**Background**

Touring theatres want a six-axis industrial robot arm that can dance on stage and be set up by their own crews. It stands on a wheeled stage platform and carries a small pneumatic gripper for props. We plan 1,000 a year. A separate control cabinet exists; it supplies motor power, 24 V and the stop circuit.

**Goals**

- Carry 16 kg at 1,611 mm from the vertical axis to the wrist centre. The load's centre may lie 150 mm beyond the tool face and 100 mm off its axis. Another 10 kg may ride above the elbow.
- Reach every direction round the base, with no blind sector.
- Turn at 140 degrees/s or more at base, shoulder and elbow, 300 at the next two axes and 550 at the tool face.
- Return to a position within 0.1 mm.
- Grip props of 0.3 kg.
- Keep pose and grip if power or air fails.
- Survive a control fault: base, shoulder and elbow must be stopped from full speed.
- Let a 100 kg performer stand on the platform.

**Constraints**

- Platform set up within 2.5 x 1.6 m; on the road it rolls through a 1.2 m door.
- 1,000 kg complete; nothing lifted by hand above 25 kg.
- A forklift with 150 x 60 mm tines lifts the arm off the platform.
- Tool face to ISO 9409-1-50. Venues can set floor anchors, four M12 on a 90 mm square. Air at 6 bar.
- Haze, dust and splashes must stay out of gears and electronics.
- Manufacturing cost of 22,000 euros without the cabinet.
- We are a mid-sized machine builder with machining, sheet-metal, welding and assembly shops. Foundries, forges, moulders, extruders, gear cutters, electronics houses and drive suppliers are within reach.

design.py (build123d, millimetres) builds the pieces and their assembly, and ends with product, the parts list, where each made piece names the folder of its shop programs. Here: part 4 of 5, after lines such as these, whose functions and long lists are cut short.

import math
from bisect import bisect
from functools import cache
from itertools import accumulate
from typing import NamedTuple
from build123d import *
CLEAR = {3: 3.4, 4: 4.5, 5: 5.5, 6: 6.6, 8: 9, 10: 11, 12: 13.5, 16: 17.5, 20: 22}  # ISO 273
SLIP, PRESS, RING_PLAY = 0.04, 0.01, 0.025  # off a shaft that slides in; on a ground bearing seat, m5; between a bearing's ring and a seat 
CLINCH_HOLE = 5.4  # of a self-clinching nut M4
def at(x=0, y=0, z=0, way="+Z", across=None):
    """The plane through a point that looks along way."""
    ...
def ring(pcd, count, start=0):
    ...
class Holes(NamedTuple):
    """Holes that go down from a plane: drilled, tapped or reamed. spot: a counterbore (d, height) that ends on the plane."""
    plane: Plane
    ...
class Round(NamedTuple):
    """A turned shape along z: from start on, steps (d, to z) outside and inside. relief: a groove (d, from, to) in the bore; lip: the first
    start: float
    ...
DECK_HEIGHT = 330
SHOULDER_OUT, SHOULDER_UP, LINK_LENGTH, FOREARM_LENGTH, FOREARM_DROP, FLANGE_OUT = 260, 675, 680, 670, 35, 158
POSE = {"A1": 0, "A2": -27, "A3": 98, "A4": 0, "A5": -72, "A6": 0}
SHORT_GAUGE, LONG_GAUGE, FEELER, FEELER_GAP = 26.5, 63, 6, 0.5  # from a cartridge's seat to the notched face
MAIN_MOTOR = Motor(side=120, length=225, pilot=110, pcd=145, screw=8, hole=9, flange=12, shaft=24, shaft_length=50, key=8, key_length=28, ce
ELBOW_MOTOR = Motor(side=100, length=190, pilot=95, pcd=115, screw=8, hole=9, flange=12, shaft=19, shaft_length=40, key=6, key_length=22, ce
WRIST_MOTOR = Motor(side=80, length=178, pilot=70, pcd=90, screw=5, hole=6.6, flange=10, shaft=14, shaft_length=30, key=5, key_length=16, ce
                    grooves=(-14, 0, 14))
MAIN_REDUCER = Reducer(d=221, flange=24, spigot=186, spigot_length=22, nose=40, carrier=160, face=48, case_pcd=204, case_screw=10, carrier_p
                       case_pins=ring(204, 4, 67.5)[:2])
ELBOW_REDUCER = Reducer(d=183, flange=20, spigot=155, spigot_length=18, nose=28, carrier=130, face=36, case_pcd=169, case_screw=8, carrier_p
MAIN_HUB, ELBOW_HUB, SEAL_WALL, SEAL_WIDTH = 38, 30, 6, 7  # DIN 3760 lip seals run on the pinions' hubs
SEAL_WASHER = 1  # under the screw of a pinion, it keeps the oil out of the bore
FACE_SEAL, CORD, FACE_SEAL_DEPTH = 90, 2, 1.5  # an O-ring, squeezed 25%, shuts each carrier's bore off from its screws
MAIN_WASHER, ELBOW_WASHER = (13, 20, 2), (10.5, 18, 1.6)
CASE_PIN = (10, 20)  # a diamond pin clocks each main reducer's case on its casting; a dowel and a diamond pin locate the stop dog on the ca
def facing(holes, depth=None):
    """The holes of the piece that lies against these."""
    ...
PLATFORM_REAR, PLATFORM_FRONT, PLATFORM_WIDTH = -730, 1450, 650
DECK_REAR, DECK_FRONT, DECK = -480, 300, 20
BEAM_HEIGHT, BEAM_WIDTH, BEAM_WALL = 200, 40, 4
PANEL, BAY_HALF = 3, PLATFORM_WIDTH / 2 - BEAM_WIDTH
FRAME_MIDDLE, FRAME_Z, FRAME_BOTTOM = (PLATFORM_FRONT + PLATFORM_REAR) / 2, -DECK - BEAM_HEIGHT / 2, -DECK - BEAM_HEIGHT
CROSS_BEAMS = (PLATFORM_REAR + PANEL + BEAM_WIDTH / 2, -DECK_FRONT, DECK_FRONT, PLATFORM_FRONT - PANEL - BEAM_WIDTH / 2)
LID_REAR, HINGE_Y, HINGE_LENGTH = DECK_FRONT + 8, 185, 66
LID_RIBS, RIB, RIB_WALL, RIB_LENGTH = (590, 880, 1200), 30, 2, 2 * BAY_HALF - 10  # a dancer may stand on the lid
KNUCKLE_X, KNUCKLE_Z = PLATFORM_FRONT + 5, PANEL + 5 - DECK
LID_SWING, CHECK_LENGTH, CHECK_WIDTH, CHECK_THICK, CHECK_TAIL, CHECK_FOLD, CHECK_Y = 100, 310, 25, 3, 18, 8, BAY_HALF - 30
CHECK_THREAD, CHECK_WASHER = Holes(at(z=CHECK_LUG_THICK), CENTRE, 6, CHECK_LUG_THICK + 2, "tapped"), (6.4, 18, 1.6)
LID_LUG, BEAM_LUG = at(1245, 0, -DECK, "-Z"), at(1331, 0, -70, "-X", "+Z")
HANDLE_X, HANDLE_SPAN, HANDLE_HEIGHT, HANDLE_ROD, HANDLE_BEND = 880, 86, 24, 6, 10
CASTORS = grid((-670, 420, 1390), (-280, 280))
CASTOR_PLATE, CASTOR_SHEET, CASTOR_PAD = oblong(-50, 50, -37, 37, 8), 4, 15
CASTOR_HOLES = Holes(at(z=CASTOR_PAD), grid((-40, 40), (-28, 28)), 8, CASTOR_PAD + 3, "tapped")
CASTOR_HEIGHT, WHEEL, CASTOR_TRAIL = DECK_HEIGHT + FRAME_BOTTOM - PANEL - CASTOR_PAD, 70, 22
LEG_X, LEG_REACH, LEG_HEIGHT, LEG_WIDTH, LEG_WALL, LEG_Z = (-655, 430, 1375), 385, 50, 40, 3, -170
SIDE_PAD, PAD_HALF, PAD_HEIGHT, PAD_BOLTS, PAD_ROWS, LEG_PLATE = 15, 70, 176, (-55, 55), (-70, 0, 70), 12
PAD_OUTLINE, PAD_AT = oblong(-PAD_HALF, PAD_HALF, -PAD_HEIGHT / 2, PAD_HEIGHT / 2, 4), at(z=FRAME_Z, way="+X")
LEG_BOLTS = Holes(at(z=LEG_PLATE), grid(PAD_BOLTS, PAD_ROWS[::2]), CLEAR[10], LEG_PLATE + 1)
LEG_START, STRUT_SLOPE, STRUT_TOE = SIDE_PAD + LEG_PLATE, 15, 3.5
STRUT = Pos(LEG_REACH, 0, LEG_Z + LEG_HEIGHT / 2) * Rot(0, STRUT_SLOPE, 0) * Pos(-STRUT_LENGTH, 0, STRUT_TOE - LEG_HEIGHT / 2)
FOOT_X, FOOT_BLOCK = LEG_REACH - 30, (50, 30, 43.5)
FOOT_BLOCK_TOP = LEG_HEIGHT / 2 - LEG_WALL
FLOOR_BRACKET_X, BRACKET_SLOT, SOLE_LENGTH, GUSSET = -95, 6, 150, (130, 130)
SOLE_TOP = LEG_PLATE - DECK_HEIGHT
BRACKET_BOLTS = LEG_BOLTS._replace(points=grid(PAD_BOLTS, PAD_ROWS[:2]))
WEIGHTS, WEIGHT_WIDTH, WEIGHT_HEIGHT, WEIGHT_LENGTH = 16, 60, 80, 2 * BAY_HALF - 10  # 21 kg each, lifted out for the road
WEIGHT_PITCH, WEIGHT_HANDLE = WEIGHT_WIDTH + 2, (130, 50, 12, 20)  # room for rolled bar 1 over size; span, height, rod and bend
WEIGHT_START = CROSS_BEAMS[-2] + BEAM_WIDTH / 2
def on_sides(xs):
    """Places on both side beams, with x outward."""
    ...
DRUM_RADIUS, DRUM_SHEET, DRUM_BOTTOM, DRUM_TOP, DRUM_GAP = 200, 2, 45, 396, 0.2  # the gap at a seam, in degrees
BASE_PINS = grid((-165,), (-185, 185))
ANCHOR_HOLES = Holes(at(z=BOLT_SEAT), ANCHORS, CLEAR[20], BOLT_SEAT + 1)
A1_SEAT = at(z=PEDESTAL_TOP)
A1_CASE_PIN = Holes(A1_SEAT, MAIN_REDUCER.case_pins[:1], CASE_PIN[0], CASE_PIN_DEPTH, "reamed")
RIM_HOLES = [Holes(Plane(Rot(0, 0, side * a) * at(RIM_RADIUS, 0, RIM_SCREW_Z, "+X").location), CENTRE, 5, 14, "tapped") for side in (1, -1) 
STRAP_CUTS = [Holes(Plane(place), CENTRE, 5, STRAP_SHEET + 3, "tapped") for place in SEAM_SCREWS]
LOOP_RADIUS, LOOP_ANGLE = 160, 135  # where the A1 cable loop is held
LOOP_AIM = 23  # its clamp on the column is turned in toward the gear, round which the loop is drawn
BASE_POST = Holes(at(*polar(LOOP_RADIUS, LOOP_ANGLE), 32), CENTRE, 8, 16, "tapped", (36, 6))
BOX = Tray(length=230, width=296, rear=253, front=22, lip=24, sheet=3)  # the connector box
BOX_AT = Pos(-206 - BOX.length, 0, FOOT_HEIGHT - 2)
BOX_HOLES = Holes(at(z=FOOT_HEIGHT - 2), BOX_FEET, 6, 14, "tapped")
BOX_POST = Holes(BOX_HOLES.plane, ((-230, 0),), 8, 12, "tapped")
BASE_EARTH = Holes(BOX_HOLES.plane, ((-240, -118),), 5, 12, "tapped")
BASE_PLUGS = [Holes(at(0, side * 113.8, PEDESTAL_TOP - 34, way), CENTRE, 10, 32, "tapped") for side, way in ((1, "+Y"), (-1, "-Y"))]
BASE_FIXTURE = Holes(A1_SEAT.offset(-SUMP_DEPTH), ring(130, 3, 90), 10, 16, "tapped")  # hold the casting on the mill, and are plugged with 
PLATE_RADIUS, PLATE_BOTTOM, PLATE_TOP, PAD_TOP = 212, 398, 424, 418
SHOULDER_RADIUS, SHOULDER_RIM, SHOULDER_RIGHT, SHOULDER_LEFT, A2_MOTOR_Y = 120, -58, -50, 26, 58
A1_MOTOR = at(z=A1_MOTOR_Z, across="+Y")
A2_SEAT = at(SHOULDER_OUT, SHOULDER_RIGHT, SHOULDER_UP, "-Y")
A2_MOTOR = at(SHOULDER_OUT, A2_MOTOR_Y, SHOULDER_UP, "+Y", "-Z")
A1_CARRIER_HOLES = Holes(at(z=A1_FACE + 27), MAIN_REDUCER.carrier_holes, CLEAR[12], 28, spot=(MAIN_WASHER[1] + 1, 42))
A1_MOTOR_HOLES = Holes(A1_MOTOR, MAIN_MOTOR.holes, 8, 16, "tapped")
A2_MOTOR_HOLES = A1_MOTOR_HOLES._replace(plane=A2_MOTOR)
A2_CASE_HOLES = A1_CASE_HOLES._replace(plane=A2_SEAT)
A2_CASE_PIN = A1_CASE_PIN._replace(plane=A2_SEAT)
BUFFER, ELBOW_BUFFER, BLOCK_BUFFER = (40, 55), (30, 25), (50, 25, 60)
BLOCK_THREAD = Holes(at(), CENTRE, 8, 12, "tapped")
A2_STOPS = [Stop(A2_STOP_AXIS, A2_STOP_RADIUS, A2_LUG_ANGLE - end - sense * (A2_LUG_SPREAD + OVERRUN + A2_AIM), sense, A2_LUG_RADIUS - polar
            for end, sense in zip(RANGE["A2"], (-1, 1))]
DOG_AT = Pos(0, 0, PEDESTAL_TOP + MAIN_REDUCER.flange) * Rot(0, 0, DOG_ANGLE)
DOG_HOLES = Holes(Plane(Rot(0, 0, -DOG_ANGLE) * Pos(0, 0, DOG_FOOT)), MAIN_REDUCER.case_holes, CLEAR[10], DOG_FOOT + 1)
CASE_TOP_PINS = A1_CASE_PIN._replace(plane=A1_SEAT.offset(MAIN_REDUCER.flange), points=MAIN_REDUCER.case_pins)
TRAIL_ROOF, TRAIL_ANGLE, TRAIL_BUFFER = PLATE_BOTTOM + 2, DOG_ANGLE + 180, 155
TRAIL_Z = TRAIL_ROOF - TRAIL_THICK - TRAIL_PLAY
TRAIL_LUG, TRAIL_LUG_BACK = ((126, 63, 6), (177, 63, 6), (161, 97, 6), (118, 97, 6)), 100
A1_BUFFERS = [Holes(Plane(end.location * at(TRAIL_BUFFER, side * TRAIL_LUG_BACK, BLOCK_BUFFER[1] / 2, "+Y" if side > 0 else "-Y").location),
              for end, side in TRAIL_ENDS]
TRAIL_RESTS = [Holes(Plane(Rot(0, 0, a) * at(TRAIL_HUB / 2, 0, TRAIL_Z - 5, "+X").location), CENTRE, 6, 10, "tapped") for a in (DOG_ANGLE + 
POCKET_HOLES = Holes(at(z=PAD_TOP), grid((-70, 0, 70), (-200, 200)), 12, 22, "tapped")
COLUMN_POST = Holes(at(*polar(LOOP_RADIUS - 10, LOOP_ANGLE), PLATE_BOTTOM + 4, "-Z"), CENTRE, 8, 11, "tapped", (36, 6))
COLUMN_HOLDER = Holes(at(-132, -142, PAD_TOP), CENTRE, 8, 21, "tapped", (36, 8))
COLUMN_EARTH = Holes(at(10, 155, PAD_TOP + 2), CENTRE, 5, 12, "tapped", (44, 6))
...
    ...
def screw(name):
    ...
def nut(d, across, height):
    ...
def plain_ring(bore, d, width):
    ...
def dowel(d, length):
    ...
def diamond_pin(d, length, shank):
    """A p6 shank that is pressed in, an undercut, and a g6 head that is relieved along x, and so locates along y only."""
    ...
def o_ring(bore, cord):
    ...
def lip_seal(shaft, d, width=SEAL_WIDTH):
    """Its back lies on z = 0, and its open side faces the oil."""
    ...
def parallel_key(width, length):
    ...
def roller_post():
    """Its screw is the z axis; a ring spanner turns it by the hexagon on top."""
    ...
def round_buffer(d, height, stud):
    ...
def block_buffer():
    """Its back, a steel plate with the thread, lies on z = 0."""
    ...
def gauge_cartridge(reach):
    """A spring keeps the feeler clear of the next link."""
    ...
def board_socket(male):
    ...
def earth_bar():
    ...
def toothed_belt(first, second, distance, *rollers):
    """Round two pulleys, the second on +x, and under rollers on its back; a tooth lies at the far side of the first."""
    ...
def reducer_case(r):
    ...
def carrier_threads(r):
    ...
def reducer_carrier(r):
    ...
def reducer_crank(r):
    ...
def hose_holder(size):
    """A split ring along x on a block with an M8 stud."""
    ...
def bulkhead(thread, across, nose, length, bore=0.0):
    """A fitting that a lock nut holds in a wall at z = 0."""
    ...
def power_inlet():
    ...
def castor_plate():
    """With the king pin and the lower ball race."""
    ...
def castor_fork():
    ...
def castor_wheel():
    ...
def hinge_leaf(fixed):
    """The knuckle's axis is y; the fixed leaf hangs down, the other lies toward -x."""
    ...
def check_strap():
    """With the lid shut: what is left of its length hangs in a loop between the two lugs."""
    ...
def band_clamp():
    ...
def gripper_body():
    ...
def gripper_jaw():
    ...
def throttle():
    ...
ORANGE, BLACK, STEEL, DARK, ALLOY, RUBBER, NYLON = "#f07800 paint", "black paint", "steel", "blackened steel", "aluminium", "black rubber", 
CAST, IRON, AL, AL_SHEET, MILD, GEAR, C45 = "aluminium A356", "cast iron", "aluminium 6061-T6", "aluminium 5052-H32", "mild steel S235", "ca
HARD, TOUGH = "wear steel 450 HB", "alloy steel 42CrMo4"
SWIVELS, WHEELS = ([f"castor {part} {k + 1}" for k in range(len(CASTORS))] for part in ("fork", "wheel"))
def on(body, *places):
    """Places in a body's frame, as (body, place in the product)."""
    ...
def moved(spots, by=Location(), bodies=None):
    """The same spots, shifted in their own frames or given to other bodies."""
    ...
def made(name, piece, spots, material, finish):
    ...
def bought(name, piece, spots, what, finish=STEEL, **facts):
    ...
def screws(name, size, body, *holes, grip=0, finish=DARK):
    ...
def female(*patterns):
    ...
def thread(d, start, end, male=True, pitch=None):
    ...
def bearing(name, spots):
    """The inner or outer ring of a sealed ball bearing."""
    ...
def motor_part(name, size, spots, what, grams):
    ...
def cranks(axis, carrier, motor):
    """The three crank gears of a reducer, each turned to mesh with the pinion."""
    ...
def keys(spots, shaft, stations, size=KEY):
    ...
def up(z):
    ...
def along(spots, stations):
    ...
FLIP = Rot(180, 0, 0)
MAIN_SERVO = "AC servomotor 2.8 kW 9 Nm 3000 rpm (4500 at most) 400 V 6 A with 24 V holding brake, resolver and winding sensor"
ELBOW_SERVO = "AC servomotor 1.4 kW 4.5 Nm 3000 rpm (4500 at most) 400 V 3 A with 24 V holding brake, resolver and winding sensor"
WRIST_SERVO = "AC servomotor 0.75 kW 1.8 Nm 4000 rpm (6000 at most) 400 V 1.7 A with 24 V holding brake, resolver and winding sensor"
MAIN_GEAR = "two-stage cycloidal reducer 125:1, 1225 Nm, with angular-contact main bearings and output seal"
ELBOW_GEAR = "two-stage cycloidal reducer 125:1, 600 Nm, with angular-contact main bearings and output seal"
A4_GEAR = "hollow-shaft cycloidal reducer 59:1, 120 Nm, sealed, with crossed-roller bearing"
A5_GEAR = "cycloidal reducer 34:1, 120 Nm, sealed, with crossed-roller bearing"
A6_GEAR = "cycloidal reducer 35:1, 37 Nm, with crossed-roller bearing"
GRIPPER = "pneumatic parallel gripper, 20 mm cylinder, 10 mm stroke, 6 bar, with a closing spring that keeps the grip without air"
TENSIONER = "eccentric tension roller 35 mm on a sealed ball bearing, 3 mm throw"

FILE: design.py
VALVE = "5/2 double-solenoid valve 24 V 1 W, detented, with inlet check valve, push-in fittings, silencers and M8 plug"
CASTOR, HINGE = "heavy-duty swivel castor 70 mm, 300 kg, top plate 100x74", "weld-on butt hinge 66 mm"
CHECK_STRAP = f"check strap of polyester webbing {CHECK_WIDTH}x{CHECK_THICK}, {CHECK_LENGTH} mm between its eyelets, 2 kN"

if __name__ == "__main__":
    main_motors, elbow_motor, wrist_motors = on("column", A1_MOTOR, A2_MOTOR), on("forearm", A3_MOTOR), on("forearm", *WRIST_MOTORS.values())
    a1_rotor, a2_rotor, a3_rotor = on("A1 rotor", A1_MOTOR), on("A2 rotor", A2_MOTOR), on("A3 rotor", A3_MOTOR)
    a4_rotor, a5_rotor = on("A4 rotor", WRIST_MOTORS["A4"]), on("A5 rotor", WRIST_MOTORS["A5"])
    main_cases, elbow_case = on("base", A1_SEAT) + on("column", A2_SEAT), on("forearm", A3_SEAT)
    a1_carrier, a2_carrier, a3_carrier = on("column", A1_SEAT), on("link arm", at(0, SHOULDER_RIGHT, 0, "-Y")), on("link arm", at(LINK_LENGTH, ELBOW_SEAT_Y, 0, "-Y"))
    small_tooth, large_tooth, pulley_tooth = (180 / wheel.teeth for wheel in (SMALL_BEVEL, LARGE_BEVEL, TRANSFER_PULLEY))  # half pitches bring the teeth into mesh
    cross_turn = POSE["A5"] % (360 / CROSS_PULLEY.teeth)
    a4_axis, a4_shaft, a5_shaft = on("forearm", on_a4(0)), on("A4 shaft", on_a4(0)), on("A5 shaft", on_a4(0))
    a4_out, a6_shaft = on("neck", at(-FOREARM_LENGTH, way="+X")), moved(on("A6 shaft", on_a4(0)), Rot(0, 0, small_tooth + cross_turn))
    a6_rotor, apex = moved(a6_shaft, up(MOTOR_FACE - SPACER) * FLIP), up(FOREARM_LENGTH) * FLIP
    a5_input, cross = moved(on("A5 input", at(way="-Y")), Rot(0, 0, large_tooth)), moved(on("A6 cross", at(way="+Y")), Rot(0, 0, cross_turn))
    transfer = moved(on("A6 transfer", at(TRANSFER_X, way="+Y")), Rot(0, 0, pulley_tooth))
    a6_input = moved(on("A6 input", at(way="+X")), Rot(0, 0, small_tooth - pulley_tooth))
    large_bevels, small_bevels = moved(a5_shaft, apex) + a5_input, moved(a6_shaft, apex) + cross + transfer + moved(a6_input, up(TRANSFER_X))
    trunnion, sleeve, nose, tool = on("neck", at(way="+Y")), on("fork", at(TRANSFER_X, way="+Y")), on("fork", at(way="+X")), on("flange", at(way="+X"))
    cap, cover = on("fork", at(0, CAP_SEAT - CAP_GAP, 0, "-Y")), on("fork", at(0, COVER_SEAT + GASKET_SEATED, 0, "+Y"))
    jaws = on("left jaw", Pos(TOOL_X, 0, FINGER_TOP)) + on("right jaw", Pos(TOOL_X, 0, FINGER_TOP) * Rot(0, 0, 180))
    legs, brackets = on("base", *on_sides(LEG_X)), on("base", *on_sides([FLOOR_BRACKET_X]))
    leg_flanges, bracket_plates = (moved(spots, PAD_AT.location * up(SIDE_PAD)) for spots in (legs, brackets))
    castors = on("base", *(Pos(x, y, CASTOR_HEIGHT - DECK_HEIGHT) * Rot(0, 0, 180) for x, y in CASTORS))
    swivels, wheels = moved(castors, bodies=SWIVELS), moved(castors, bodies=WHEELS)
    feet = moved(legs, Pos(FOOT_X, 0, LEG_Z))
    hinges = on("base", *(Pos(KNUCKLE_X, y, KNUCKLE_Z) for y in (-HINGE_Y, HINGE_Y)))
    straps = on("base", *(Pos(0, side * CHECK_Y) for side in (-1, 1)))
    strap_lugs = [(body, place * lug.location * Rot(0, 0, turn)) for body, lug in (("base", BEAM_LUG), ("lid", LID_LUG)) for (_, place), turn in zip(straps, (180, 0))]
    weights = on("base", *(Pos(WEIGHT_START + (k + 0.5) * WEIGHT_PITCH, 0, FRAME_BOTTOM + WEIGHT_HEIGHT / 2) * Rot(0, 0, 90) for k in range(WEIGHTS)))
    box, valve_box = on("base", BOX_AT), on("forearm", VALVE_BOX_AT)
    panel = moved(box, BOX_WALL.location)
    data_inlet, air_inlet, io_inlet = (moved(panel, Pos(*point)) for point in (DATA_INLET, AIR_INLET, IO_INLET))
    elbow = moved(valve_box, BOX_WALL.location * Pos(-HOSE_Y, HOSE_Z) * Rot(0, 0, -ELBOW_TURN))
    gland, valve = moved(valve_box, at(VALVE_BOX.length, HOSE_Y, HOSE_Z, "+X").location), moved(valve_box, VALVE_HOLES.plane.location)
    pocket_arms = on("column", up(PAD_TOP), up(PAD_TOP + ARM_SHEET) * FLIP)

    def each(spots, holes, grip=0):
        return [(body, place * hole) for body, place in spots for hole in holes.places(grip)]

    def seated(body, *holes, turn=0):
        return moved(on(body, *(place for pattern in holes for place in pattern.places())), Rot(0, 0, turn))

    def fixing(name, size, spots, finish=DARK):
        return bought(name, screw(size), spots, size, finish)

    def holders(name, size, spots, finish=NYLON):
        return bought(name, hose_holder(size), spots, f"hinged conduit clamp {size.bore} mm, {size.height} mm high, with M8 stud", finish, material="PA6", threads=thread(8, 0, -10))

    def dowels(carrier, size):
        return moved(carrier, Pos(*size.dowel, size.face - 10))

    def behind(spots, tray, *holes):
        return moved([spot for pattern in (*lip_holes(tray), *holes) for spot in each(spots, pattern, -tray.sheet)], FLIP)

    def pins(spots, holes, centre=(0, 0)):
        """The diamond pin of the last hole, relieved toward the spigot or dowel at centre."""
        x, y = holes.points[-1]
        return moved(spots, holes.places(0.5 - holes.depth)[-1] * Rot(0, 0, math.degrees(math.atan2(y - centre[1], x - centre[0]))))

    def diamond_pins(name, d, length, shank, spots):
        return bought(name, diamond_pin(d, length, shank), spots, f"hardened and ground diamond dowel pin {d}x{length}, shank p6, head g6")

    def buffers(name, stops, body):
        d, height, stud = stops[0].d, stops[0].height, stops[0].stud
        return bought(name, round_buffer(d, height, stud), seated(body, *(stop.hole for stop in stops)), f"polyurethane stop buffer {d}x{height}, 95 Shore A, with M{stud} stud", RUBBER,
                      material="TPU", threads=thread(stud, 0, -stud - 2))

    def shaft_seals(name, size, spots):
        return bought(name, lip_seal(size[0] - LAND, size[1] + SLIP, size[2]), spots, "radial shaft seal {}x{}x{}".format(*size), RUBBER, material="rubber FKM")

    def plugs(name, spots, finish):
        return bought(name, built([tube(10, -8, 0), tube(15, 0, 4)], [hexagon(5, -1, 4)]), spots, "magnetic screw plug M10, its thread coated with sealant", finish, threads=thread(10, 0, -8))

    def gauges(name, reach, spots):
        return bought(name, gauge_cartridge(reach), spots, f"zeroing gauge cartridge M8 with cap and {reach - FEELER_GAP:g} mm feeler", threads=thread(8, 0, -8))

    trail, dog = on("trailing stop", up(TRAIL_Z) * Rot(0, 0, TRAIL_ANGLE)), on("base", DOG_AT)
    gauge_plate, motor_plate, board, board_cover = on("forearm", GAUGE_PLATE_AT), on("forearm", PLATE_HOLES.plane), moved(box, BOARD_AT.location), moved(box, BOARD_COVER_AT.location)
    sockets = [spot for point in SOCKETS for spot in moved(board, Pos(*point, BOARD_THICK))]
    socket_thread = thread(SOCKET_BARREL, SOCKET_MOUTH, SOCKET_SHOULDER, pitch=1.5)
    pinion_ends = [moved(rotor, FLIP * up(blank.outside[-1][1]))[0] for rotor, blank in ((a1_rotor, A1_PINION), (a2_rotor, A2_PINION), (a3_rotor, A3_PINION))]
    pinion_screws = moved(pinion_ends, up(SEAL_WASHER))
    post, roller = seated("fork", ROLLER_HOLE), on("roller", ROLLER_AT * Pos(0, ROLLER_OFFSET, 11.1))
    earth_studs = seated("column", COLUMN_EARTH) + seated("forearm", FOREARM_EARTH) + seated("link arm", LINK_EARTH) + moved(seated("base", BASE_EARTH), up(BOX.sheet))
    loop_holders = seated("base", BASE_POST, turn=LOOP_ANGLE + 90) + seated("column", COLUMN_POST, turn=LOOP_AIM - LOOP_ANGLE - 90) + moved(seated("base", BOX_POST, turn=28), up(BOX.sheet))
    main_holders = seated("column", COLUMN_HOLDER, turn=-52) + seated("forearm", FOREARM_HOLDER, turn=-68)
    link_holders = seated("link arm", LINK_POSTS[0], turn=180) + seated("link arm", LINK_POSTS[1], turn=-12)
    supply_holders = moved(pocket_arms[1:], POCKET_ARM_HOLDER.places(-ARM_SHEET)[0] * FLIP * Rot(0, 0, -32)) + seated("link arm", *LINK_HOLDERS)
    tool_holder, throttles = moved(each(cap, CAP_HOLDER), Rot(0, 0, -20)), seated("flange", GRIPPER_PORTS)
    a4_threads, a6_threads = Holes(at(z=A4_OUTPUT), A4_OUTPUT_HOLES.points, 6, 12, "tapped"), Holes(at(z=A6_OUTPUT), A6_OUTPUT_HOLES.points, 4, 10, "tapped")
    a5_bolts, a5_threads = Holes(at(z=73), A5_CARRIER_HOLES.points, CLEAR[5], 36, spot=(9.5, 7)), Holes(at(z=A5_BACK), CAP_HOLES.points, 4, 7, "tapped")
    a4_case = built([turned(Round(-12, ((114, 0), (95, 33)), ((42.1, -0.1), (86.1, 11), (90.1, 23), (86.1, 33))))],
                    [cutters(Holes(at(), A4_CASE_HOLES.points, CLEAR[5], 13)), tube(4, 0, 48, plane=at(z=A4_PORT_X - A4_CASE, way="+Y"))])

    a4_output = built([up(A4_CASE) * turned(Round(0, ((86, 11.1), (90, 22.9), (86 - SLIP, A4_OUTPUT - A4_CASE)), ((48.1, 16), (42.1, 31), (28, A4_OUTPUT - A4_CASE))))], [cutters(a4_threads), cutters(A4_PIN)])
    a4_input = built([tube(42, A4_INPUT, A4_CASE + 30.9, 30), tube(48, A4_CASE, A4_CASE + 15.9, 30)], [cutters(keyway(30, A4_INPUT, A4_CASE + 31))])
    a5_case = built([turned(Round(57, ((95 - SLIP, -A5_CASE_Y), (A5_FLANGE_D, A5_FLANGE - A5_CASE_Y), (95 - SLIP, A5_BACK)), ((80.1, 60), (86.1, 72), (80.1, 80), (26.1, A5_BACK))))],
                    [cutters(Holes(at(z=A5_FLANGE - A5_CASE_Y), A5_CASE_HOLES.points, CLEAR[4], A5_FLANGE)), cutters(a5_threads),
                     [tube(9.5, 79, A5_BACK, plane=at(*point)) for point in ring(68, 8, 22.5 + POSE["A5"])]])
    a5_carrier = built([turned(Round(NECK_HALF - 4, ((58 - SLIP, NECK_HALF), (A5_CARRIER, 60.1), (86, 71.9), (A5_CARRIER, 79.9)), ((34, 52), (26.1, 79.9))))],
                       [cutters(a5_bolts), cutters(facing(A5_PIN._replace(plane=at(z=NECK_HALF)))), cutters(A5_NOTCH)])
    a5_eccentric = keyed_shaft(A5_ECCENTRIC, A5_INPUT_KEYS)
    a6_case = built([turned(Round(NOSE_END - 4, ((63, NOSE_END), (87, A6_FLANGE), (63, A6_BODY_END)), ((14.1, 115.9), (56.1, 130), (50.1, A6_BODY_END))))],
                    [cutters(Holes(at(z=A6_FLANGE), NOSE_HOLES.points, CLEAR[4], 7))])
    a6_output = built([turned(Round(116, ((56, 129.9), (50, A6_OUTPUT)), ((14.1, 130.1),)))], [tube(25, A6_OUTPUT - 4, A6_OUTPUT), cutters(a6_threads), cutters(A6_PIN._replace(plane=a6_threads.plane))])
    a6_eccentric = keyed_shaft(A6_ECCENTRIC, A6_INPUT_KEYS)
    pulley_bearings = {size: moved(a4_shaft, up(a4)) + moved(a5_shaft, up(a5)) for size, (a4, a5) in PULLEY_BEARINGS.items()}

    assembly = Compound(children=[
        *made("Side beam", make_side_beam(), on("base", *(Pos(FRAME_MIDDLE, side * (PLATFORM_WIDTH - BEAM_WIDTH) / 2, FRAME_Z) for side in (-1, 1))), MILD, BLACK),  # Side beam
        *made("Cross beam", make_cross_beam(), on("base", *(Pos(x, 0, FRAME_Z) * Rot(0, 0, 90) for x in CROSS_BEAMS)), MILD, BLACK),  # Cross beam
        *made("End panel", make_end_panel(), on("base", at(PLATFORM_REAR, 0, FRAME_Z, "-X", "+Z"), at(PLATFORM_FRONT, 0, FRAME_Z, "+X", "+Z")), MILD, BLACK),  # End panel
        *made("Floor sheet", make_floor_sheet(), on("base", up(FRAME_BOTTOM)), MILD, BLACK),  # Floor sheet
        *made("Deck", make_deck(), on("base"), MILD, BLACK),  # Deck
        *made("Tail sheet", make_tail_sheet(), on("base", up(-DECK)), MILD, BLACK),  # Tail sheet
        *made("Lid", make_lid(), on("lid", up(-DECK)), MILD, BLACK),  # Lid
        *made("Lid rib", make_lid_rib(), on("lid", *(Pos(x, 0, -DECK - RIB / 2) * Rot(0, 0, 90) for x in LID_RIBS)), MILD, BLACK),  # Lid rib
        *made("Lid handle", make_lid_handle(), on("lid", Pos(HANDLE_X, 0, PANEL - DECK)), MILD, BLACK),  # Lid handle
        *made("Stage weight", make_stage_weight(), weights, MILD, BLACK),  # Stage weight
        *made("Weight handle", make_weight_handle(), moved(weights, up(WEIGHT_HEIGHT / 2) * Rot(0, 0, 90)), MILD, BLACK),  # Weight handle
        *made("Bay rib", make_bay_rib(), on("base", *(Pos(x, 0, z) * Rot(0, 0, 90) for x, z in (
            (WEIGHT_START + WEIGHTS * WEIGHT_PITCH + RIB / 2, FRAME_BOTTOM + RIB / 2), (DECK_REAR - RIB / 2, -DECK - RIB / 2)))), MILD, BLACK),  # Bay rib
        *bought("Hinge leaf", hinge_leaf(True), hinges, HINGE, BLACK, material=MILD),  # Hinge leaf
        *bought("Hinge flap", hinge_leaf(False), moved(hinges, bodies=2 * ["lid"]), HINGE, BLACK, material=MILD),  # Hinge flap
        *made("Strap lug", make_strap_lug(), strap_lugs, MILD, BLACK),  # Strap lug
        *bought("Check strap", check_strap(), straps, CHECK_STRAP, "black fabric", material="fabric", grams=25),  # Check strap
        *bought("Strap washer", plain_ring(*CHECK_WASHER), each(strap_lugs, CHECK_THREAD, CHECK_THICK), "wide washer ISO 7093 6.4x18x1.6", "zinc steel"),  # Strap washer
        *fixing("Strap screw", "ISO7380 M6x10", each(strap_lugs, CHECK_THREAD, CHECK_THICK + CHECK_WASHER[2]), "zinc steel"),  # Strap screw
        *made("Castor pad", make_castor_pad(), castors, MILD, BLACK),  # Castor pad
        *bought("Castor plate", castor_plate(), castors, CASTOR, DARK, grams=260),  # Castor plate
        *bought("Castor fork", castor_fork(), swivels, CASTOR, DARK, grams=290),  # Castor fork
        *bought("Castor wheel", castor_wheel(), wheels, CASTOR, "dark grey plastic", material="PA6", grams=130),  # Castor wheel
        *fixing("Castor screw", "ISO4762 M8x16", moved(each(castors, CASTOR_HOLES, -CASTOR_PAD - CASTOR_SHEET), FLIP)),  # Castor screw
        *made("Side pad", make_side_pad(), moved(legs + brackets, PAD_AT.location), MILD, BLACK),  # Side pad
        *made("Leg flange", make_leg_flange(), leg_flanges, MILD, BLACK),  # Leg flange
        *made("Leg", make_leg(), moved(legs, up(LEG_Z)), MILD, BLACK),  # Leg
        *made("Leg strut", make_leg_strut(), moved(legs, STRUT), MILD, BLACK),  # Leg strut
        *made("Foot block", make_foot_block(), moved(feet, up(FOOT_BLOCK_TOP)), MILD, BLACK),  # Foot block
        *bought("Levelling foot", built([revolved([(0, 0), (30, 0), (30, 5), (12, 14), (12, 24), (8, 24), (8, 174), (0, 174)])]), moved(feet, up(-DECK_HEIGHT - LEG_Z)),
                "levelling foot M16x150, class 8.8, 60 mm non-slip plate", "zinc steel", threads=thread(16, 30, 174)),  # Levelling foot
        *bought("Foot nut", nut(16, HEXAGON[16][0], HEXAGON[16][2]), moved(feet, up(-LEG_HEIGHT / 2) * FLIP), "ISO4032 M16", "zinc steel"),  # Foot nut
        *fixing("Leg bolt", "ISO4017 M10x25", each(leg_flanges, LEG_BOLTS), "zinc steel"),  # Leg bolt
        *made("Bracket plate", make_bracket_plate(), bracket_plates, MILD, BLACK),  # Bracket plate
        *made("Bracket sole", make_bracket_sole(), moved(brackets, Pos(SIDE_PAD, 0, -DECK_HEIGHT)), MILD, BLACK),  # Bracket sole
        *made("Bracket gusset", make_bracket_gusset(), moved(brackets, at(LEG_START, LEG_PLATE / 2, SOLE_TOP, "-Y").location), MILD, BLACK),  # Bracket gusset
        *bought("Bracket washer", plain_ring(10.5, 20, 2), each(bracket_plates, BRACKET_BOLTS), "ISO7089 M10", "zinc steel"),  # Bracket washer
        *fixing("Bracket bolt", "ISO4017 M10x25", each(bracket_plates, BRACKET_BOLTS, 2), "zinc steel"),  # Bracket bolt

        *made("Base frame", make_base_frame(), on("base"), IRON, ORANGE),  # Base frame
        *bought("Base pin", dowel(16, 32), on("base", Pos(*BASE_PINS[0], -18)), "ISO2338 16x32"),  # Base pin
        *diamond_pins("Base diamond pin", 16, 32, 18, on("base", Pos(*BASE_PINS[1], -18) * Rot(0, 0, 90))),  # Base diamond pin
        *screws("Base plug", "ISO4026 M10x10", "base", BASE_FIXTURE, grip=-1),  # Base plug
        *bought("Anchor washer", plain_ring(21, 37, 3), seated("base", ANCHOR_HOLES), "ISO7089 M20", DARK),  # Anchor washer
        *screws("Anchor bolt", "ISO4017 M20x45", "base", ANCHOR_HOLES, grip=3),  # Anchor bolt
        *made("Left drum", make_left_drum(), on("base"), MILD, BLACK),  # Left drum
        *made("Right drum", make_right_drum(), on("base"), MILD, BLACK),  # Right drum
        *made("Seam strap", make_seam_strap(), on("base"), MILD, BLACK),  # Seam strap
        *screws("Drum screw", "ISO7380 M5x12", "base", *RIM_HOLES, grip=DRUM_SHEET),  # Drum screw
        *screws("Seam screw", "ISO7380 M5x8", "base", *STRAP_CUTS, grip=DRUM_SHEET, finish="zinc steel"),  # Seam screw
        *bought("Drum band", band_clamp(), on("base"), "worm-drive band clamp 400 mm, 16 wide", DARK, material="stainless steel 304", flexible=True),  # Drum band
        *made("Connector tray", make_connector_tray(), box, AL_SHEET, BLACK),  # Connector tray
        *bought("Clinch nut", built([tube(CLINCH_HOLE, -0.9, 0, 4), tube(7.9, 0, 2, 4)]), behind(box, BOX, POWER_HOLES, EARTH_BAR_HOLES) + behind(valve_box, VALVE_BOX, VALVE_HOLES),
                "CLINCH M4", "zinc steel"),  # Clinch nut
        *made("Connector hood", make_connector_hood(), box, AL_SHEET, BLACK),  # Connector hood
        *screws("Connector tray screw", "ISO4762 M6x12", "base", BOX_HOLES, grip=BOX.sheet),  # Connector tray screw
        *fixing("Connector hood screw", "ISO7380 M4x8", [spot for holes in lip_holes(BOX) for spot in each(box, holes, BOX.sheet)], "zinc steel"),  # Connector hood screw
        *bought("Motor inlet", power_inlet(), panel, "heavy-duty bulkhead connector size 16B, 40 crimp contacts 500 V 16 A", "grey paint", grams=350),  # Motor inlet
        *fixing("Inlet screw", "ISO4762 M4x10", each(box, POWER_HOLES, 4), "zinc steel"),  # Inlet screw
        *bought("Data inlet", bulkhead(25, 30, 23, 24), data_inlet, "M23 12-pole panel socket", "nickel", grams=60, threads=thread(25, 0, -12, pitch=1.5)),  # Data inlet
        *bought("Signal inlet", bulkhead(16, 19, 12, 16), io_inlet, "M12 4-pole panel socket", "nickel", grams=20, threads=thread(16, 0, -12, pitch=1.5)),  # Signal inlet
        *bought("Air inlet", bulkhead(16, 19, 14, 18, 6), air_inlet, "push-in bulkhead fitting 8 mm", "nickel", grams=25, threads=thread(16, 0, -12, pitch=1.5)),  # Air inlet
        *bought("Small lock nut", nut(16, 20, 4), moved(io_inlet + air_inlet, up(-BOX.sheet) * FLIP), "lock nut M16x1.5", "nickel", threads=thread(16, 0, 4, False, 1.5)),  # Small lock nut
        *bought("Lock nut", nut(25, 30, 4), moved(data_inlet, up(-BOX.sheet) * FLIP) + moved(gland, up(-VALVE_BOX.sheet) * FLIP), "lock nut M25x1.5", "nickel",
                threads=thread(25, 0, 4, False, 1.5)),  # Lock nut
        *made("Resolver board", make_resolver_board(), board, "FR4", "green plastic"),  # Resolver board
        *bought("Board spacer", built([hexagon(5.5, 0, STANDOFF), tube(3, -3, 0)], [tube(3, 4, STANDOFF)]), moved(each(box, SPACER_HOLES, -BOX.sheet), FLIP),
                "hexagon spacer M3x11, male and female", "brass", threads=thread(3, 0, -3) + thread(3, STANDOFF, 4, False)),  # Board spacer
        *fixing("Board screw", "ISO4762 M3x6", moved(each(box, SPACER_HOLES, -BOX.sheet - STANDOFF - BOARD_THICK), FLIP), "zinc steel"),  # Board screw
        *bought("Resolver socket", board_socket(False), sockets[:6], "M12 8-pole board socket, female, screened, M16x1.5 barrel with panel O-ring", "nickel", grams=18,
                threads=socket_thread + thread(12, SOCKET_MOUTH, SOCKET_MOUTH - SOCKET_DEPTH, False, 1)),  # Resolver socket
        *bought("Data socket", board_socket(True), sockets[6:], "M12 8-pole board socket, male, screened, 11 mm of M12x1 for the plug, M16x1.5 barrel with panel O-ring", "nickel",
                grams=22, threads=socket_thread),  # Data socket
        *made("Board gasket", make_board_gasket(), moved(board_cover, up(-(GASKET + GASKET_SEATED) / 2)), "rubber NBR", RUBBER),  # Board gasket
        *made("Board cover", make_board_cover(), board_cover, CAST, ALLOY),  # Board cover
        *fixing("Board cover screw", "ISO7380 M4x10", each(box, BOARD_COVER_HOLES), "zinc steel"),  # Board cover screw
        *bought("Socket nut", nut(SOCKET_BARREL, 19, 3), each(board_cover, BOARD_COVER_CUTS[1]), "flat lock nut M16x1.5", "nickel", threads=thread(SOCKET_BARREL, 0, 3, False, 1.5)),  # Socket nut
        *bought("Hood seal", built([block(0, 9, BOX.sheet - BOX.width / 2, BOX.width / 2 - BOX.sheet, -5, 0)]), moved(box, up(BOX.rear + HOOD_GAP)),
                "self-adhesive foam strip 9x5", RUBBER, material="foam"),  # Hood seal
        *bought("Earth bar", earth_bar(), moved(box, EARTH_BAR_HOLES.plane.location), "brass earth bar with five screw terminals, 10 mm2", "brass", material="brass C360"),  # Earth bar
        *fixing("Earth bar screw", "ISO4762 M4x10", each(box, EARTH_BAR_HOLES, 4), "zinc steel"),  # Earth bar screw

        *made("Rotating column", make_rotating_column(), on("column"), CAST, ORANGE),  # Rotating column
        *made("Pocket arm", make_pocket_arm(), pocket_arms, MILD, BLACK),  # Pocket arm
        *made("Fork pocket", make_fork_pocket(), on("column", *(Pos(sum(POCKET_X) / 2, side * sum(POCKET_Y) / 2, PAD_TOP - POCKET_HEIGHT) for side in (1, -1))), MILD, BLACK),  # Fork pocket
        *screws("Pocket screw", "ISO4762 M12x30", "column", POCKET_HOLES, grip=ARM_SHEET),  # Pocket screw
        *fixing("Pocket arm screw", "ISO4762 M8x20", moved(each(pocket_arms[1:], POCKET_ARM_SPARE, -ARM_SHEET), FLIP), "zinc steel"),  # Pocket arm screw
        *bought("Main reducer case", reducer_case(MAIN_REDUCER), main_cases, MAIN_GEAR, ORANGE, grams=4500),  # Main reducer case
        *bought("Main reducer carrier", reducer_carrier(MAIN_REDUCER), a1_carrier + a2_carrier, MAIN_GEAR, DARK, grams=8400, threads=female(carrier_threads(MAIN_REDUCER))),  # Main reducer carrier
        *bought("Main reducer crank", reducer_crank(MAIN_REDUCER), cranks("A1", a1_carrier, a1_rotor) + cranks("A2", a2_carrier, a2_rotor), MAIN_GEAR, grams=350),  # Main reducer crank
        *bought("Main O-ring", o_ring(182, 2), moved(main_cases, up(-10.6)), "ORING 182x2", RUBBER, material="rubber NBR"),  # Main O-ring
        *made("Stop dog", make_stop_dog(), dog, TOUGH, DARK),  # Stop dog
        *fixing("A1 case screw", "ISO4762 M10x55", each(dog, DOG_HOLES)),  # A1 case screw
        *diamond_pins("Case pin", *CASE_PIN, CASE_PIN[1] / 2, pins(on("base"), A1_CASE_PIN) + pins(on("column"), A2_CASE_PIN) + pins(on("base"), CASE_TOP_PINS, CASE_TOP_PINS.points[0])),  # Case pin
        *bought("Dog pin", dowel(CASE_PIN[0] + PRESS, CASE_PIN[1]), on("base", CASE_TOP_PINS.places(-CASE_PIN[1] / 2)[0]), "hardened dowel pin DIN 6325 10m6x20"),  # Dog pin
        *made("Trailing stop", make_trailing_stop(), trail, HARD, DARK),  # Trailing stop
        *screws("Rest screw", "ISO4762 M6x8", "column", *TRAIL_RESTS),  # Rest screw
        *bought("Block buffer", block_buffer(), moved(seated("column", *A1_BUFFERS), up(BLOCK_BUFFER[2] - TRAIL_LUG_BACK)),
                "polyurethane block buffer 50x25x60, 95 Shore A, on a steel back with M8 thread", RUBBER, material="TPU", threads=female(BLOCK_THREAD)),  # Block buffer
        *screws("Buffer screw", "ISO4762 M8x50", "column", *A1_BUFFERS),  # Buffer screw
        *screws("A2 case screw", "ISO4762 M10x45", "column", A2_CASE_HOLES, grip=MAIN_REDUCER.flange, finish=ORANGE),  # A2 case screw
        *bought("Carrier washer", plain_ring(*MAIN_WASHER), seated("column", A1_CARRIER_HOLES) + seated("link arm", A2_CARRIER_HOLES), "hardened washer ISO 7092 13x20x2, 300 HV", DARK),  # Carrier washer
        *screws("A1 carrier screw", "ISO4762 M12x45", "column", A1_CARRIER_HOLES, grip=MAIN_WASHER[2]),  # A1 carrier screw
        *screws("A2 carrier screw", "ISO4762 M12x45", "link arm", A2_CARRIER_HOLES, grip=MAIN_WASHER[2], finish=ORANGE),  # A2 carrier screw
        *bought("Carrier pin", dowel(10, 20), dowels(a1_carrier + a2_carrier, MAIN_REDUCER) + dowels(a3_carrier, ELBOW_REDUCER), "ISO2338 10x20"),  # Carrier pin
        *bought("Carrier O-ring", o_ring(FACE_SEAL, CORD), moved(moved(a1_carrier + a2_carrier, up(MAIN_REDUCER.face)) + moved(a3_carrier, up(ELBOW_REDUCER.face)), up(FACE_SEAL_DEPTH / 2)),
                f"ORING {FACE_SEAL}x{CORD}", RUBBER, material="rubber NBR"),  # Carrier O-ring
        *motor_part("Main motor stator", MAIN_MOTOR, main_motors, MAIN_SERVO, 8600),  # Main motor stator
        *motor_part("Main motor rotor", MAIN_MOTOR, a1_rotor + a2_rotor, MAIN_SERVO, 3400),  # Main motor rotor
        *motor_part("Main motor brake", MAIN_MOTOR, main_motors, MAIN_SERVO, 1100),  # Main motor brake
        *motor_part("Main motor resolver", MAIN_MOTOR, main_motors, MAIN_SERVO, 220),  # Main motor resolver
        *screws("Main motor screw", "ISO4762 M8x25", "column", A1_MOTOR_HOLES, A2_MOTOR_HOLES, grip=MAIN_MOTOR.flange),  # Main motor screw
        *made("A1 pinion", make_a1_pinion(), moved(a1_rotor, FLIP), GEAR, STEEL),  # A1 pinion
        *made("A2 pinion", make_a2_pinion(), moved(a2_rotor, FLIP), GEAR, STEEL),  # A2 pinion
        *bought("Sealing washer", plain_ring(6.1, 11, SEAL_WASHER), pinion_ends, "bonded sealing washer M6, steel with FKM lip", "zinc steel"),  # Sealing washer
        *fixing("A1 pinion screw", "ISO4762 M6x110", pinion_screws[:1]),  # A1 pinion screw
        *fixing("A2 pinion screw", "ISO4762 M6x50", pinion_screws[1:2]),  # A2 pinion screw
        *bought("Main lip seal", lip_seal(MAIN_HUB, MAIN_HUB + 2 * SEAL_WALL), moved(main_motors, up(SEAL_WIDTH - MAIN_SEAL_DEPTH) * FLIP), "shaft seal DIN 3760 38x50x7", RUBBER,
                material="rubber FKM"),  # Main lip seal

        *made("Link arm", make_link_arm(), on("link arm"), CAST, ORANGE),  # Link arm
        *made("Forearm", make_forearm(), on("forearm"), CAST, ORANGE),  # Forearm
        *bought("Elbow reducer case", reducer_case(ELBOW_REDUCER), elbow_case, ELBOW_GEAR, ORANGE, grams=2900),  # Elbow reducer case
        *bought("Elbow reducer carrier", reducer_carrier(ELBOW_REDUCER), a3_carrier, ELBOW_GEAR, DARK, grams=4900, threads=female(carrier_threads(ELBOW_REDUCER))),  # Elbow reducer carrier
        *bought("Elbow reducer crank", reducer_crank(ELBOW_REDUCER), cranks("A3", a3_carrier, a3_rotor), ELBOW_GEAR, grams=340),  # Elbow reducer crank
        *bought("Elbow O-ring", o_ring(151, 2), moved(elbow_case, up(-10.6)), "ORING 151x2", RUBBER, material="rubber NBR"),  # Elbow O-ring
        *screws("A3 case screw", "ISO4762 M8x35", "forearm", A3_CASE_HOLES, grip=ELBOW_REDUCER.flange, finish=ORANGE),  # A3 case screw
        *bought("Elbow washer", plain_ring(*ELBOW_WASHER), seated("link arm", A3_CARRIER_HOLES), "hardened washer ISO 7092 10.5x18x1.6, 300 HV", DARK),  # Elbow washer
        *screws("A3 carrier screw", "ISO4762 M10x35", "link arm", A3_CARRIER_HOLES, grip=ELBOW_WASHER[2], finish=ORANGE),  # A3 carrier screw
        *motor_part("Elbow motor stator", ELBOW_MOTOR, elbow_motor, ELBOW_SERVO, 5000),  # Elbow motor stator
        *motor_part("Elbow motor rotor", ELBOW_MOTOR, a3_rotor, ELBOW_SERVO, 1900),  # Elbow motor rotor
        *motor_part("Elbow motor brake", ELBOW_MOTOR, elbow_motor, ELBOW_SERVO, 700),  # Elbow motor brake
        *motor_part("Elbow motor resolver", ELBOW_MOTOR, elbow_motor, ELBOW_SERVO, 160),  # Elbow motor resolver
        *screws("Elbow motor screw", "ISO4762 M8x25", "forearm", A3_MOTOR_HOLES, grip=ELBOW_MOTOR.flange),  # Elbow motor screw
        *made("A3 pinion", make_a3_pinion(), moved(a3_rotor, FLIP), GEAR, STEEL),  # A3 pinion
        *fixing("A3 pinion screw", "ISO4762 M6x100", pinion_screws[2:]),  # A3 pinion screw
        *bought("Elbow lip seal", lip_seal(ELBOW_HUB, ELBOW_HUB + 2 * SEAL_WALL), moved(elbow_case, up(-A3_SEAL_DEPTH)), "shaft seal DIN 3760 30x42x7", RUBBER, material="rubber FKM"),  # Elbow lip seal
        *buffers("Buffer", A2_STOPS, "column"),  # Buffer
        *buffers("Elbow buffer", A3_STOPS, "forearm"),  # Elbow buffer
        *buffers("Wrist buffer", A5_STOPS, "fork"),  # Wrist buffer
        *plugs("Oil plug", seated("base", *BASE_PLUGS) + seated("column", COLUMN_PLUGS) + seated("forearm", *FOREARM_PLUGS, A3_FILLER), ORANGE),  # Oil plug

        *plugs("Neck plug", seated("neck", NECK_PLUG, NECK_DRAIN), DARK),  # Neck plug
        *screws("Vent screw", "ISO4026 M6x8", "column", A1_VENT),  # Vent screw
        *screws("Grease screw", "ISO4026 M6x8", "fork", *FORK_PORTS),  # Grease screw
        *screws("Blanking screw", "ISO4762 M8x10", "forearm", FOREARM_SPARE, finish=ORANGE),  # Blanking screw
        *screws("Cheek screw", "ISO4762 M4x5", "fork", FORK_SPARES, finish="zinc steel"),  # Cheek screw
        *made("Gauge plate", make_gauge_plate(), gauge_plate, MILD, DARK),  # Gauge plate
        *screws("Gauge plate screw", "ISO4762 M4x12", "forearm", GAUGE_PLATE_HOLES, grip=GAUGE_PLATE, finish="zinc steel"),  # Gauge plate screw
        *gauges("Gauge cartridge", SHORT_GAUGE, seated("column", A1_GAUGE[0]) + moved(gauge_plate, up(GAUGE_PLATE)) + seated("fork", A5_GAUGE[0])),  # Gauge cartridge
        *gauges("Long gauge cartridge", LONG_GAUGE, seated("column", A2_GAUGE[0]) + seated("link arm", A3_GAUGE[0])),  # Long gauge cartridge

        *made("Motor plate", make_motor_plate(), motor_plate, AL, ORANGE),  # Motor plate
        *made("Nut bar", make_nut_bar(), [moved(motor_plate, Pos(0, y, NUT_BAR_SEAT - NUT_BAR_THICK))[0] for _, y in NUT_BARS], MILD, DARK),  # Nut bar
        *made("Belt hatch", make_belt_hatch(), on("forearm", HATCH_AT), MILD, ORANGE),  # Belt hatch
        *screws("Hatch screw", "ISO7380 M4x8", "forearm", HATCH_HOLES, grip=HATCH_SHEET, finish="zinc steel"),  # Hatch screw
        *screws("Motor plate screw", "ISO4762 M5x25", "forearm", PLATE_HOLES, grip=MOTOR_PLATE, finish="zinc steel"),  # Motor plate screw
        *bought("Motor plate pin", dowel(5, 16), moved(seated("forearm", PLATE_PINS)[:1], up(-8)), "ISO2338 5x16"),  # Motor plate pin
        *diamond_pins("Plate diamond pin", 5, 16, 8, pins(on("forearm"), PLATE_PINS, PLATE_PINS.points[0])),  # Plate diamond pin
        *made("Motor spacer", make_motor_spacer(), on("forearm", on_a4(MOTOR_FACE, "-X")), AL, BLACK),  # Motor spacer
        *motor_part("Wrist motor stator", WRIST_MOTOR, wrist_motors, WRIST_SERVO, 2400),  # Wrist motor stator
        *motor_part("Wrist motor rotor", WRIST_MOTOR, a4_rotor + a5_rotor + a6_rotor, WRIST_SERVO, 850),  # Wrist motor rotor
        *motor_part("Wrist motor brake", WRIST_MOTOR, wrist_motors, WRIST_SERVO, 400),  # Wrist motor brake
        *motor_part("Wrist motor resolver", WRIST_MOTOR, wrist_motors, WRIST_SERVO, 100),  # Wrist motor resolver
        *bought("Wrist motor washer", plain_ring(5.3, 10, 1), each(wrist_motors, SPACER_CUTS[0], WRIST_MOTOR.flange - SPACER), "ISO7089 M5", "zinc steel"),  # Wrist motor washer
        *fixing("Wrist motor screw", "ISO4762 M5x20", each(wrist_motors[:2], SPACER_CUTS[0], WRIST_MOTOR.flange + 1 - SPACER), "zinc steel"),  # Wrist motor screw
        *fixing("A6 motor screw", "ISO4762 M5x35", each(wrist_motors[2:], SPACER_CUTS[0], WRIST_MOTOR.flange + 1 - SPACER), "zinc steel"),  # A6 motor screw
        *made("A4 motor pulley", make_a4_motor_pulley(), moved(a4_rotor, FLIP), C45, DARK),  # A4 motor pulley
        *made("A5 motor pulley", make_a5_motor_pulley(), moved(a5_rotor, FLIP), C45, DARK),  # A5 motor pulley
        *fixing("A4 pulley screw", "ISO4762 M5x45", moved(a4_rotor, FLIP * up(A4_MOTOR_PULLEY.band[1]))),  # A4 pulley screw
        *fixing("A5 pulley screw", "ISO4762 M5x25", moved(a5_rotor, FLIP * up(A5_MOTOR_PULLEY.band[1]))),  # A5 pulley screw
        *made("A4 pulley", make_a4_pulley(), a4_shaft, C45, DARK),  # A4 pulley
        *made("A5 pulley", make_a5_pulley(), a5_shaft, C45, DARK),  # A5 pulley
        *made("Pulley flange", make_pulley_flange(), a5_shaft, C45, DARK),  # Pulley flange
        *bought("Forearm belt", toothed_belt(A4_MOTOR_PULLEY.teeth, A4_PULLEY.teeth, MOTOR_PITCH),
                [spot for side, pulley in ((1, A4_PULLEY), (-1, A5_PULLEY)) for spot in moved(a4_axis, Pos(0, side * MOTOR_PITCH, pulley.band[0] + 1) * Rot(0, 0, -side * 90))],
                "toothed belt HTD 335-5M-9", RUBBER, material="rubber CR"),  # Forearm belt
        *made("Coupling", make_coupling(), moved(a6_rotor, FLIP), C45, DARK),  # Coupling
        *fixing("Coupling screw", "ISO4026 M4x5", each(moved(a6_rotor, FLIP), COUPLING_THREAD, -1)),  # Coupling screw
        *made("A4 shaft", make_a4_shaft(), a4_shaft, C45, DARK),  # A4 shaft
        *made("A5 shaft", make_a5_shaft(), a5_shaft, C45, DARK),  # A5 shaft
        *made("A6 shaft", make_a6_shaft(), a6_shaft, C45, DARK),  # A6 shaft
        *bought("Steady bush", plain_ring(STEADY_GROOVE + SLIP, 14 - 2 * SLIP, STEADY_BUSH[1] - STEADY_BUSH[0] - 0.2), moved(a6_shaft, up(STEADY_BUSH[0] + 0.1)),
                "guide band 15x1.5, bronze-filled PTFE, for a 14 mm bore", "brown plastic", material="PTFE", flexible=True),  # Steady bush
        *bought("Key", parallel_key(*KEY), keys(a4_shaft, A4_SHAFT, A4_KEYS) + keys(a5_shaft, A5_SHAFT, A5_KEYS) + keys(a6_shaft, A6_SHAFT, A6_KEYS)
                + keys(cross + transfer, CROSS_SHAFT, CROSS_KEYS) + keys(a5_input, A5_ECCENTRIC, A5_INPUT_KEYS) + keys(a6_input, A6_ECCENTRIC, A6_INPUT_KEYS), "parallel key DIN 6885 A 3x3x10"),  # Key
        *bearing("Bearing 6809 inner", pulley_bearings["6809"]),  # Bearing 6809 inner
        *bearing("Bearing 6809 outer", moved(pulley_bearings["6809"], bodies=2 * ["forearm"])),  # Bearing 6809 outer
        *bearing("Bearing 6808 inner", pulley_bearings["6808"]),  # Bearing 6808 inner
        *bearing("Bearing 6808 outer", moved(pulley_bearings["6808"], bodies=2 * ["forearm"])),  # Bearing 6808 outer
        *bought("Bearing washer", plain_ring(5.3, 15, 1.2), seated("forearm", BEARING_HOLES), "wide washer ISO 7093 5.3x15x1.2", "zinc steel"),  # Bearing washer
        *screws("Bearing screw", "ISO7380 M5x10", "forearm", BEARING_HOLES, grip=1.2),  # Bearing screw
        *bearing("Bearing 6800 inner", moved(a6_shaft, up(A6_BEARING))),  # Bearing 6800 inner
        *bearing("Bearing 6800 outer", moved(a5_shaft, up(A6_BEARING))),  # Bearing 6800 outer
        *bought("Bearing shim", plain_ring(16, 18.9, BEVEL_SHIM), moved(a5_shaft, up(A6_BEARING - BEVEL_SHIM)), "shim ring 16x19x0.5"),  # Bearing shim
        *bearing("Bearing 6004 inner", along(a5_shaft, A5_BEARINGS)),  # Bearing 6004 inner
        *bearing("Bearing 6004 outer", along(a4_out, A5_BEARINGS)),  # Bearing 6004 outer
        *shaft_seals("A5 lip seal", A5_SEAL, moved(a4_out, up(A5_SEAL_X))),  # A5 lip seal
        *shaft_seals("A6 lip seal", A6_SEAL, moved(a5_shaft, up(A6_SEAL_X))),  # A6 lip seal

        *made("Wrist housing", make_wrist_housing(), a4_axis, AL, ORANGE),  # Wrist housing
        *screws("Wrist screw", "ISO4762 M5x35", "forearm", MOUTH_HOLES, grip=WRIST_RING - MOUTH, finish=ORANGE),  # Wrist screw
        *bought("A4 reducer case", a4_case, moved(a4_axis, up(A4_CASE)), A4_GEAR, grams=1100),  # A4 reducer case
        *bought("A4 reducer output", a4_output, a4_out, A4_GEAR, DARK, grams=1400, threads=female(a4_threads)),  # A4 reducer output
        *bought("A4 reducer input", a4_input, a4_shaft, A4_GEAR, grams=280),  # A4 reducer input
        *fixing("A4 case screw", "ISO4762 M5x25", each(a4_axis, A4_CASE_HOLES, 12)),  # A4 case screw
        *made("Wrist drum", make_wrist_drum(), a4_out, AL, ORANGE),  # Wrist drum
        *fixing("A4 output screw", "ISO4762 M6x60", each(a4_out, A4_OUTPUT_HOLES)),  # A4 output screw
        *made("Bearing sleeve", make_bearing_sleeve(), on("neck", at(way="+X")), AL, ALLOY),  # Bearing sleeve
        *made("Wrist neck", make_wrist_neck(), on("neck"), CAST, ORANGE),  # Wrist neck
        *screws("Neck screw", "ISO4762 M5x25", "neck", NECK_HOLES, finish=ORANGE),  # Neck screw
        *diamond_pins("Wrist pin", 5, 10, 5, pins(on("forearm"), MOUTH_PIN) + pins(a4_out, facing(A4_PIN)) + pins(a4_out, NECK_PIN) + pins(on("neck"), A5_PIN)),  # Wrist pin
        *diamond_pins("Flange pin", 5, 10, 4, pins(tool, FLANGE_BACK_PIN)),  # Flange pin
        *made("Large bevel", make_large_bevel(), large_bevels, GEAR, STEEL),  # Large bevel
        *made("Small bevel", make_small_bevel(), small_bevels, GEAR, STEEL),  # Small bevel
        *bought("Bevel shim", plain_ring(10, 12, BEVEL_SHIM), moved(small_bevels, up(SMALL_BEVEL.hub[-1][1])), "shim ring 10x12x0.5"),  # Bevel shim
        *bought("Large bevel shim", plain_ring(20, 26, BEVEL_SHIM), moved(large_bevels, up(LARGE_BEVEL.hub[-1][1])), "shim ring 20x26x0.5"),  # Large bevel shim
        *made("Wrist fork", make_wrist_fork(), on("fork"), CAST, ORANGE),  # Wrist fork
        *bought("A5 reducer case", a5_case, on("fork", at(way="-Y")), A5_GEAR, DARK, grams=950, threads=female(a5_threads)),  # A5 reducer case
        *bought("A5 reducer carrier", a5_carrier, on("neck", at(way="-Y")), A5_GEAR, DARK, grams=1600),  # A5 reducer carrier
        *bought("A5 reducer input", a5_eccentric, a5_input, A5_GEAR, grams=170),  # A5 reducer input
        *screws("A5 carrier screw", "ISO4762 M5x45", "neck", A5_CARRIER_HOLES, grip=a5_bolts.plane.origin.Z - NECK_HALF),  # A5 carrier screw
        *screws("A5 case screw", "ISO4762 M4x16", "fork", A5_CASE_HOLES, grip=A5_FLANGE),  # A5 case screw
        *made("A5 cap", make_a5_cap(), cap, CAST, ORANGE),  # A5 cap
        *fixing("Cap screw", "ISO4762 M4x10", each(cap, CAP_HOLES), ORANGE),  # Cap screw
        *bearing("Bearing 6812 inner", moved(trunnion, up(BELT_FLOOR - 10))),  # Bearing 6812 inner
        *bearing("Bearing 6812 outer", moved(trunnion, up(BELT_FLOOR - 10), ["fork"])),  # Bearing 6812 outer
        *made("Trunnion", make_trunnion(), trunnion, C45, DARK),  # Trunnion
        *fixing("Trunnion screw", "ISO4762 M4x25", each(trunnion, TRUNNION_CUTS[0])),  # Trunnion screw
        *made("Transfer sleeve", make_transfer_sleeve(), sleeve, AL, ALLOY),  # Transfer sleeve
        *fixing("Sleeve screw", "ISO4762 M4x12", each(sleeve, TRANSFER_CUTS[0])),  # Sleeve screw
        *made("Cross shaft", make_cross_shaft(), cross + transfer, C45, DARK),  # Cross shaft
        *bearing("Bearing 6000 inner", along(cross + transfer, CROSS_BEARINGS)),  # Bearing 6000 inner
        *bearing("Bearing 6000 outer", along(trunnion + sleeve, CROSS_BEARINGS)),  # Bearing 6000 outer
        *shaft_seals("Cross lip seal", CROSS_SEAL, moved(trunnion + sleeve, up(CROSS_SEAL_Y) * FLIP)),  # Cross lip seal
        *made("Cross pulley", make_cross_pulley(), cross, C45, DARK),  # Cross pulley
        *made("Transfer pulley", make_transfer_pulley(), transfer, C45, DARK),  # Transfer pulley
        *bought("Pulley washer", plain_ring(4.3, 14, 2.5), moved(cross, up(76)) + moved(transfer, up(78)), "shaft end washer 4.3x14x2.5"),  # Pulley washer
        *fixing("Pulley screw", "ISO4762 M4x12", moved(cross, up(78.5)) + moved(transfer, up(80.5))),  # Pulley screw
        *bought("Wrist belt", toothed_belt(CROSS_PULLEY.teeth, TRANSFER_PULLEY.teeth, TRANSFER_X, ROLLER_CENTRE), on("fork", at(0, CROSS_PULLEY.band[0] + 1, 0, "+Y")),
                "toothed belt HTD 310-5M-9", RUBBER, material="rubber CR"),  # Wrist belt
        *bought("Roller post", roller_post(), post, TENSIONER),  # Roller post
        *bought("Roller", plain_ring(15.1, ROLLER, ROLLER_POST - 13.2), roller, TENSIONER),  # Roller
        *fixing("Roller screw", "ISO4762 M6x35", moved(post, up(ROLLER_POST))),  # Roller screw
        *made("Cover gasket", make_cover_gasket(), moved(cover, up(-(GASKET + GASKET_SEATED) / 2)), "rubber NBR", RUBBER),  # Cover gasket
        *made("Belt cover", make_belt_cover(), cover, CAST, ORANGE),  # Belt cover
        *fixing("Cover screw", "ISO4762 M3x12", each(cover, COVER_CUTS[0]), ORANGE),  # Cover screw
        *bought("A6 reducer case", a6_case, nose, A6_GEAR, ORANGE, grams=420),  # A6 reducer case
        *bought("A6 reducer output", a6_output, moved(tool, up(-FLANGE_OUT)), A6_GEAR, grams=430, threads=female(a6_threads)),  # A6 reducer output
        *bought("A6 reducer input", a6_eccentric, a6_input, A6_GEAR, grams=40),  # A6 reducer input
        *made("Nose cap", make_nose_cap(), nose, AL, ORANGE),  # Nose cap
        *bought("Flange lip seal", lip_seal(50, 65), moved(nose, up(A6_BODY_END + SEAL_WIDTH) * FLIP), "shaft seal DIN 3760 50x65x7", RUBBER, material="rubber FKM"),  # Flange lip seal
        *fixing("Nose screw", "ISO4762 M4x20", each(nose, NOSE_CAP_CUTS[0]), ORANGE),  # Nose screw
        *made("Tool flange", make_tool_flange(), tool, C45, DARK),  # Tool flange
        *fixing("Flange screw", "ISO4762 M4x16", each(tool, A6_OUTPUT_HOLES)),  # Flange screw

        *diamond_pins("Tool pin", 6, 14, 6, moved(tool, Pos(*FLANGE_PIN, -6) * Rot(0, 0, 90))),  # Tool pin
        *made("Tool stem", make_tool_stem(), tool, AL, ALLOY),  # Tool stem
        *fixing("Stem screw", "ISO4762 M6x16", each(tool, STEM_HOLES)),  # Stem screw
        *bought("Stem key", parallel_key(*STEM_KEY), keys(tool, STEM, [TOOL_X], STEM_KEY), "parallel key DIN 6885 A 6x6x32"),  # Stem key
        *made("Tool bracket", make_tool_bracket(), on("flange"), AL, ALLOY),  # Tool bracket
        *made("Stem cap", make_stem_cap(), tool, AL, ALLOY),  # Stem cap
        *fixing("Stem cap screw", "ISO7380 M6x16", moved(tool, up(BRACKET_X[1])), "zinc steel"),  # Stem cap screw
        *screws("Bracket screw", "ISO4762 M8x8", "flange", *BRACKET_SCREWS, finish="zinc steel"),  # Bracket screw
        *bought("Gripper body", gripper_body(), on("flange"), GRIPPER, "dark grey paint", grams=210, threads=female(GRIPPER_PORTS, GRIPPER_THREADS)),  # Gripper body
        *bought("Gripper jaw", gripper_jaw(), jaws, GRIPPER, grams=20, threads=female(JAW_THREADS)),  # Gripper jaw
        *screws("Gripper screw", "ISO7380 M4x10", "flange", GRIPPER_HOLES[0]),  # Gripper screw
        *bought("Throttle", throttle(), throttles, "one-way flow control elbow M5 for 4 mm tube", "nickel", grams=8, threads=thread(5, 0, -4)),  # Throttle
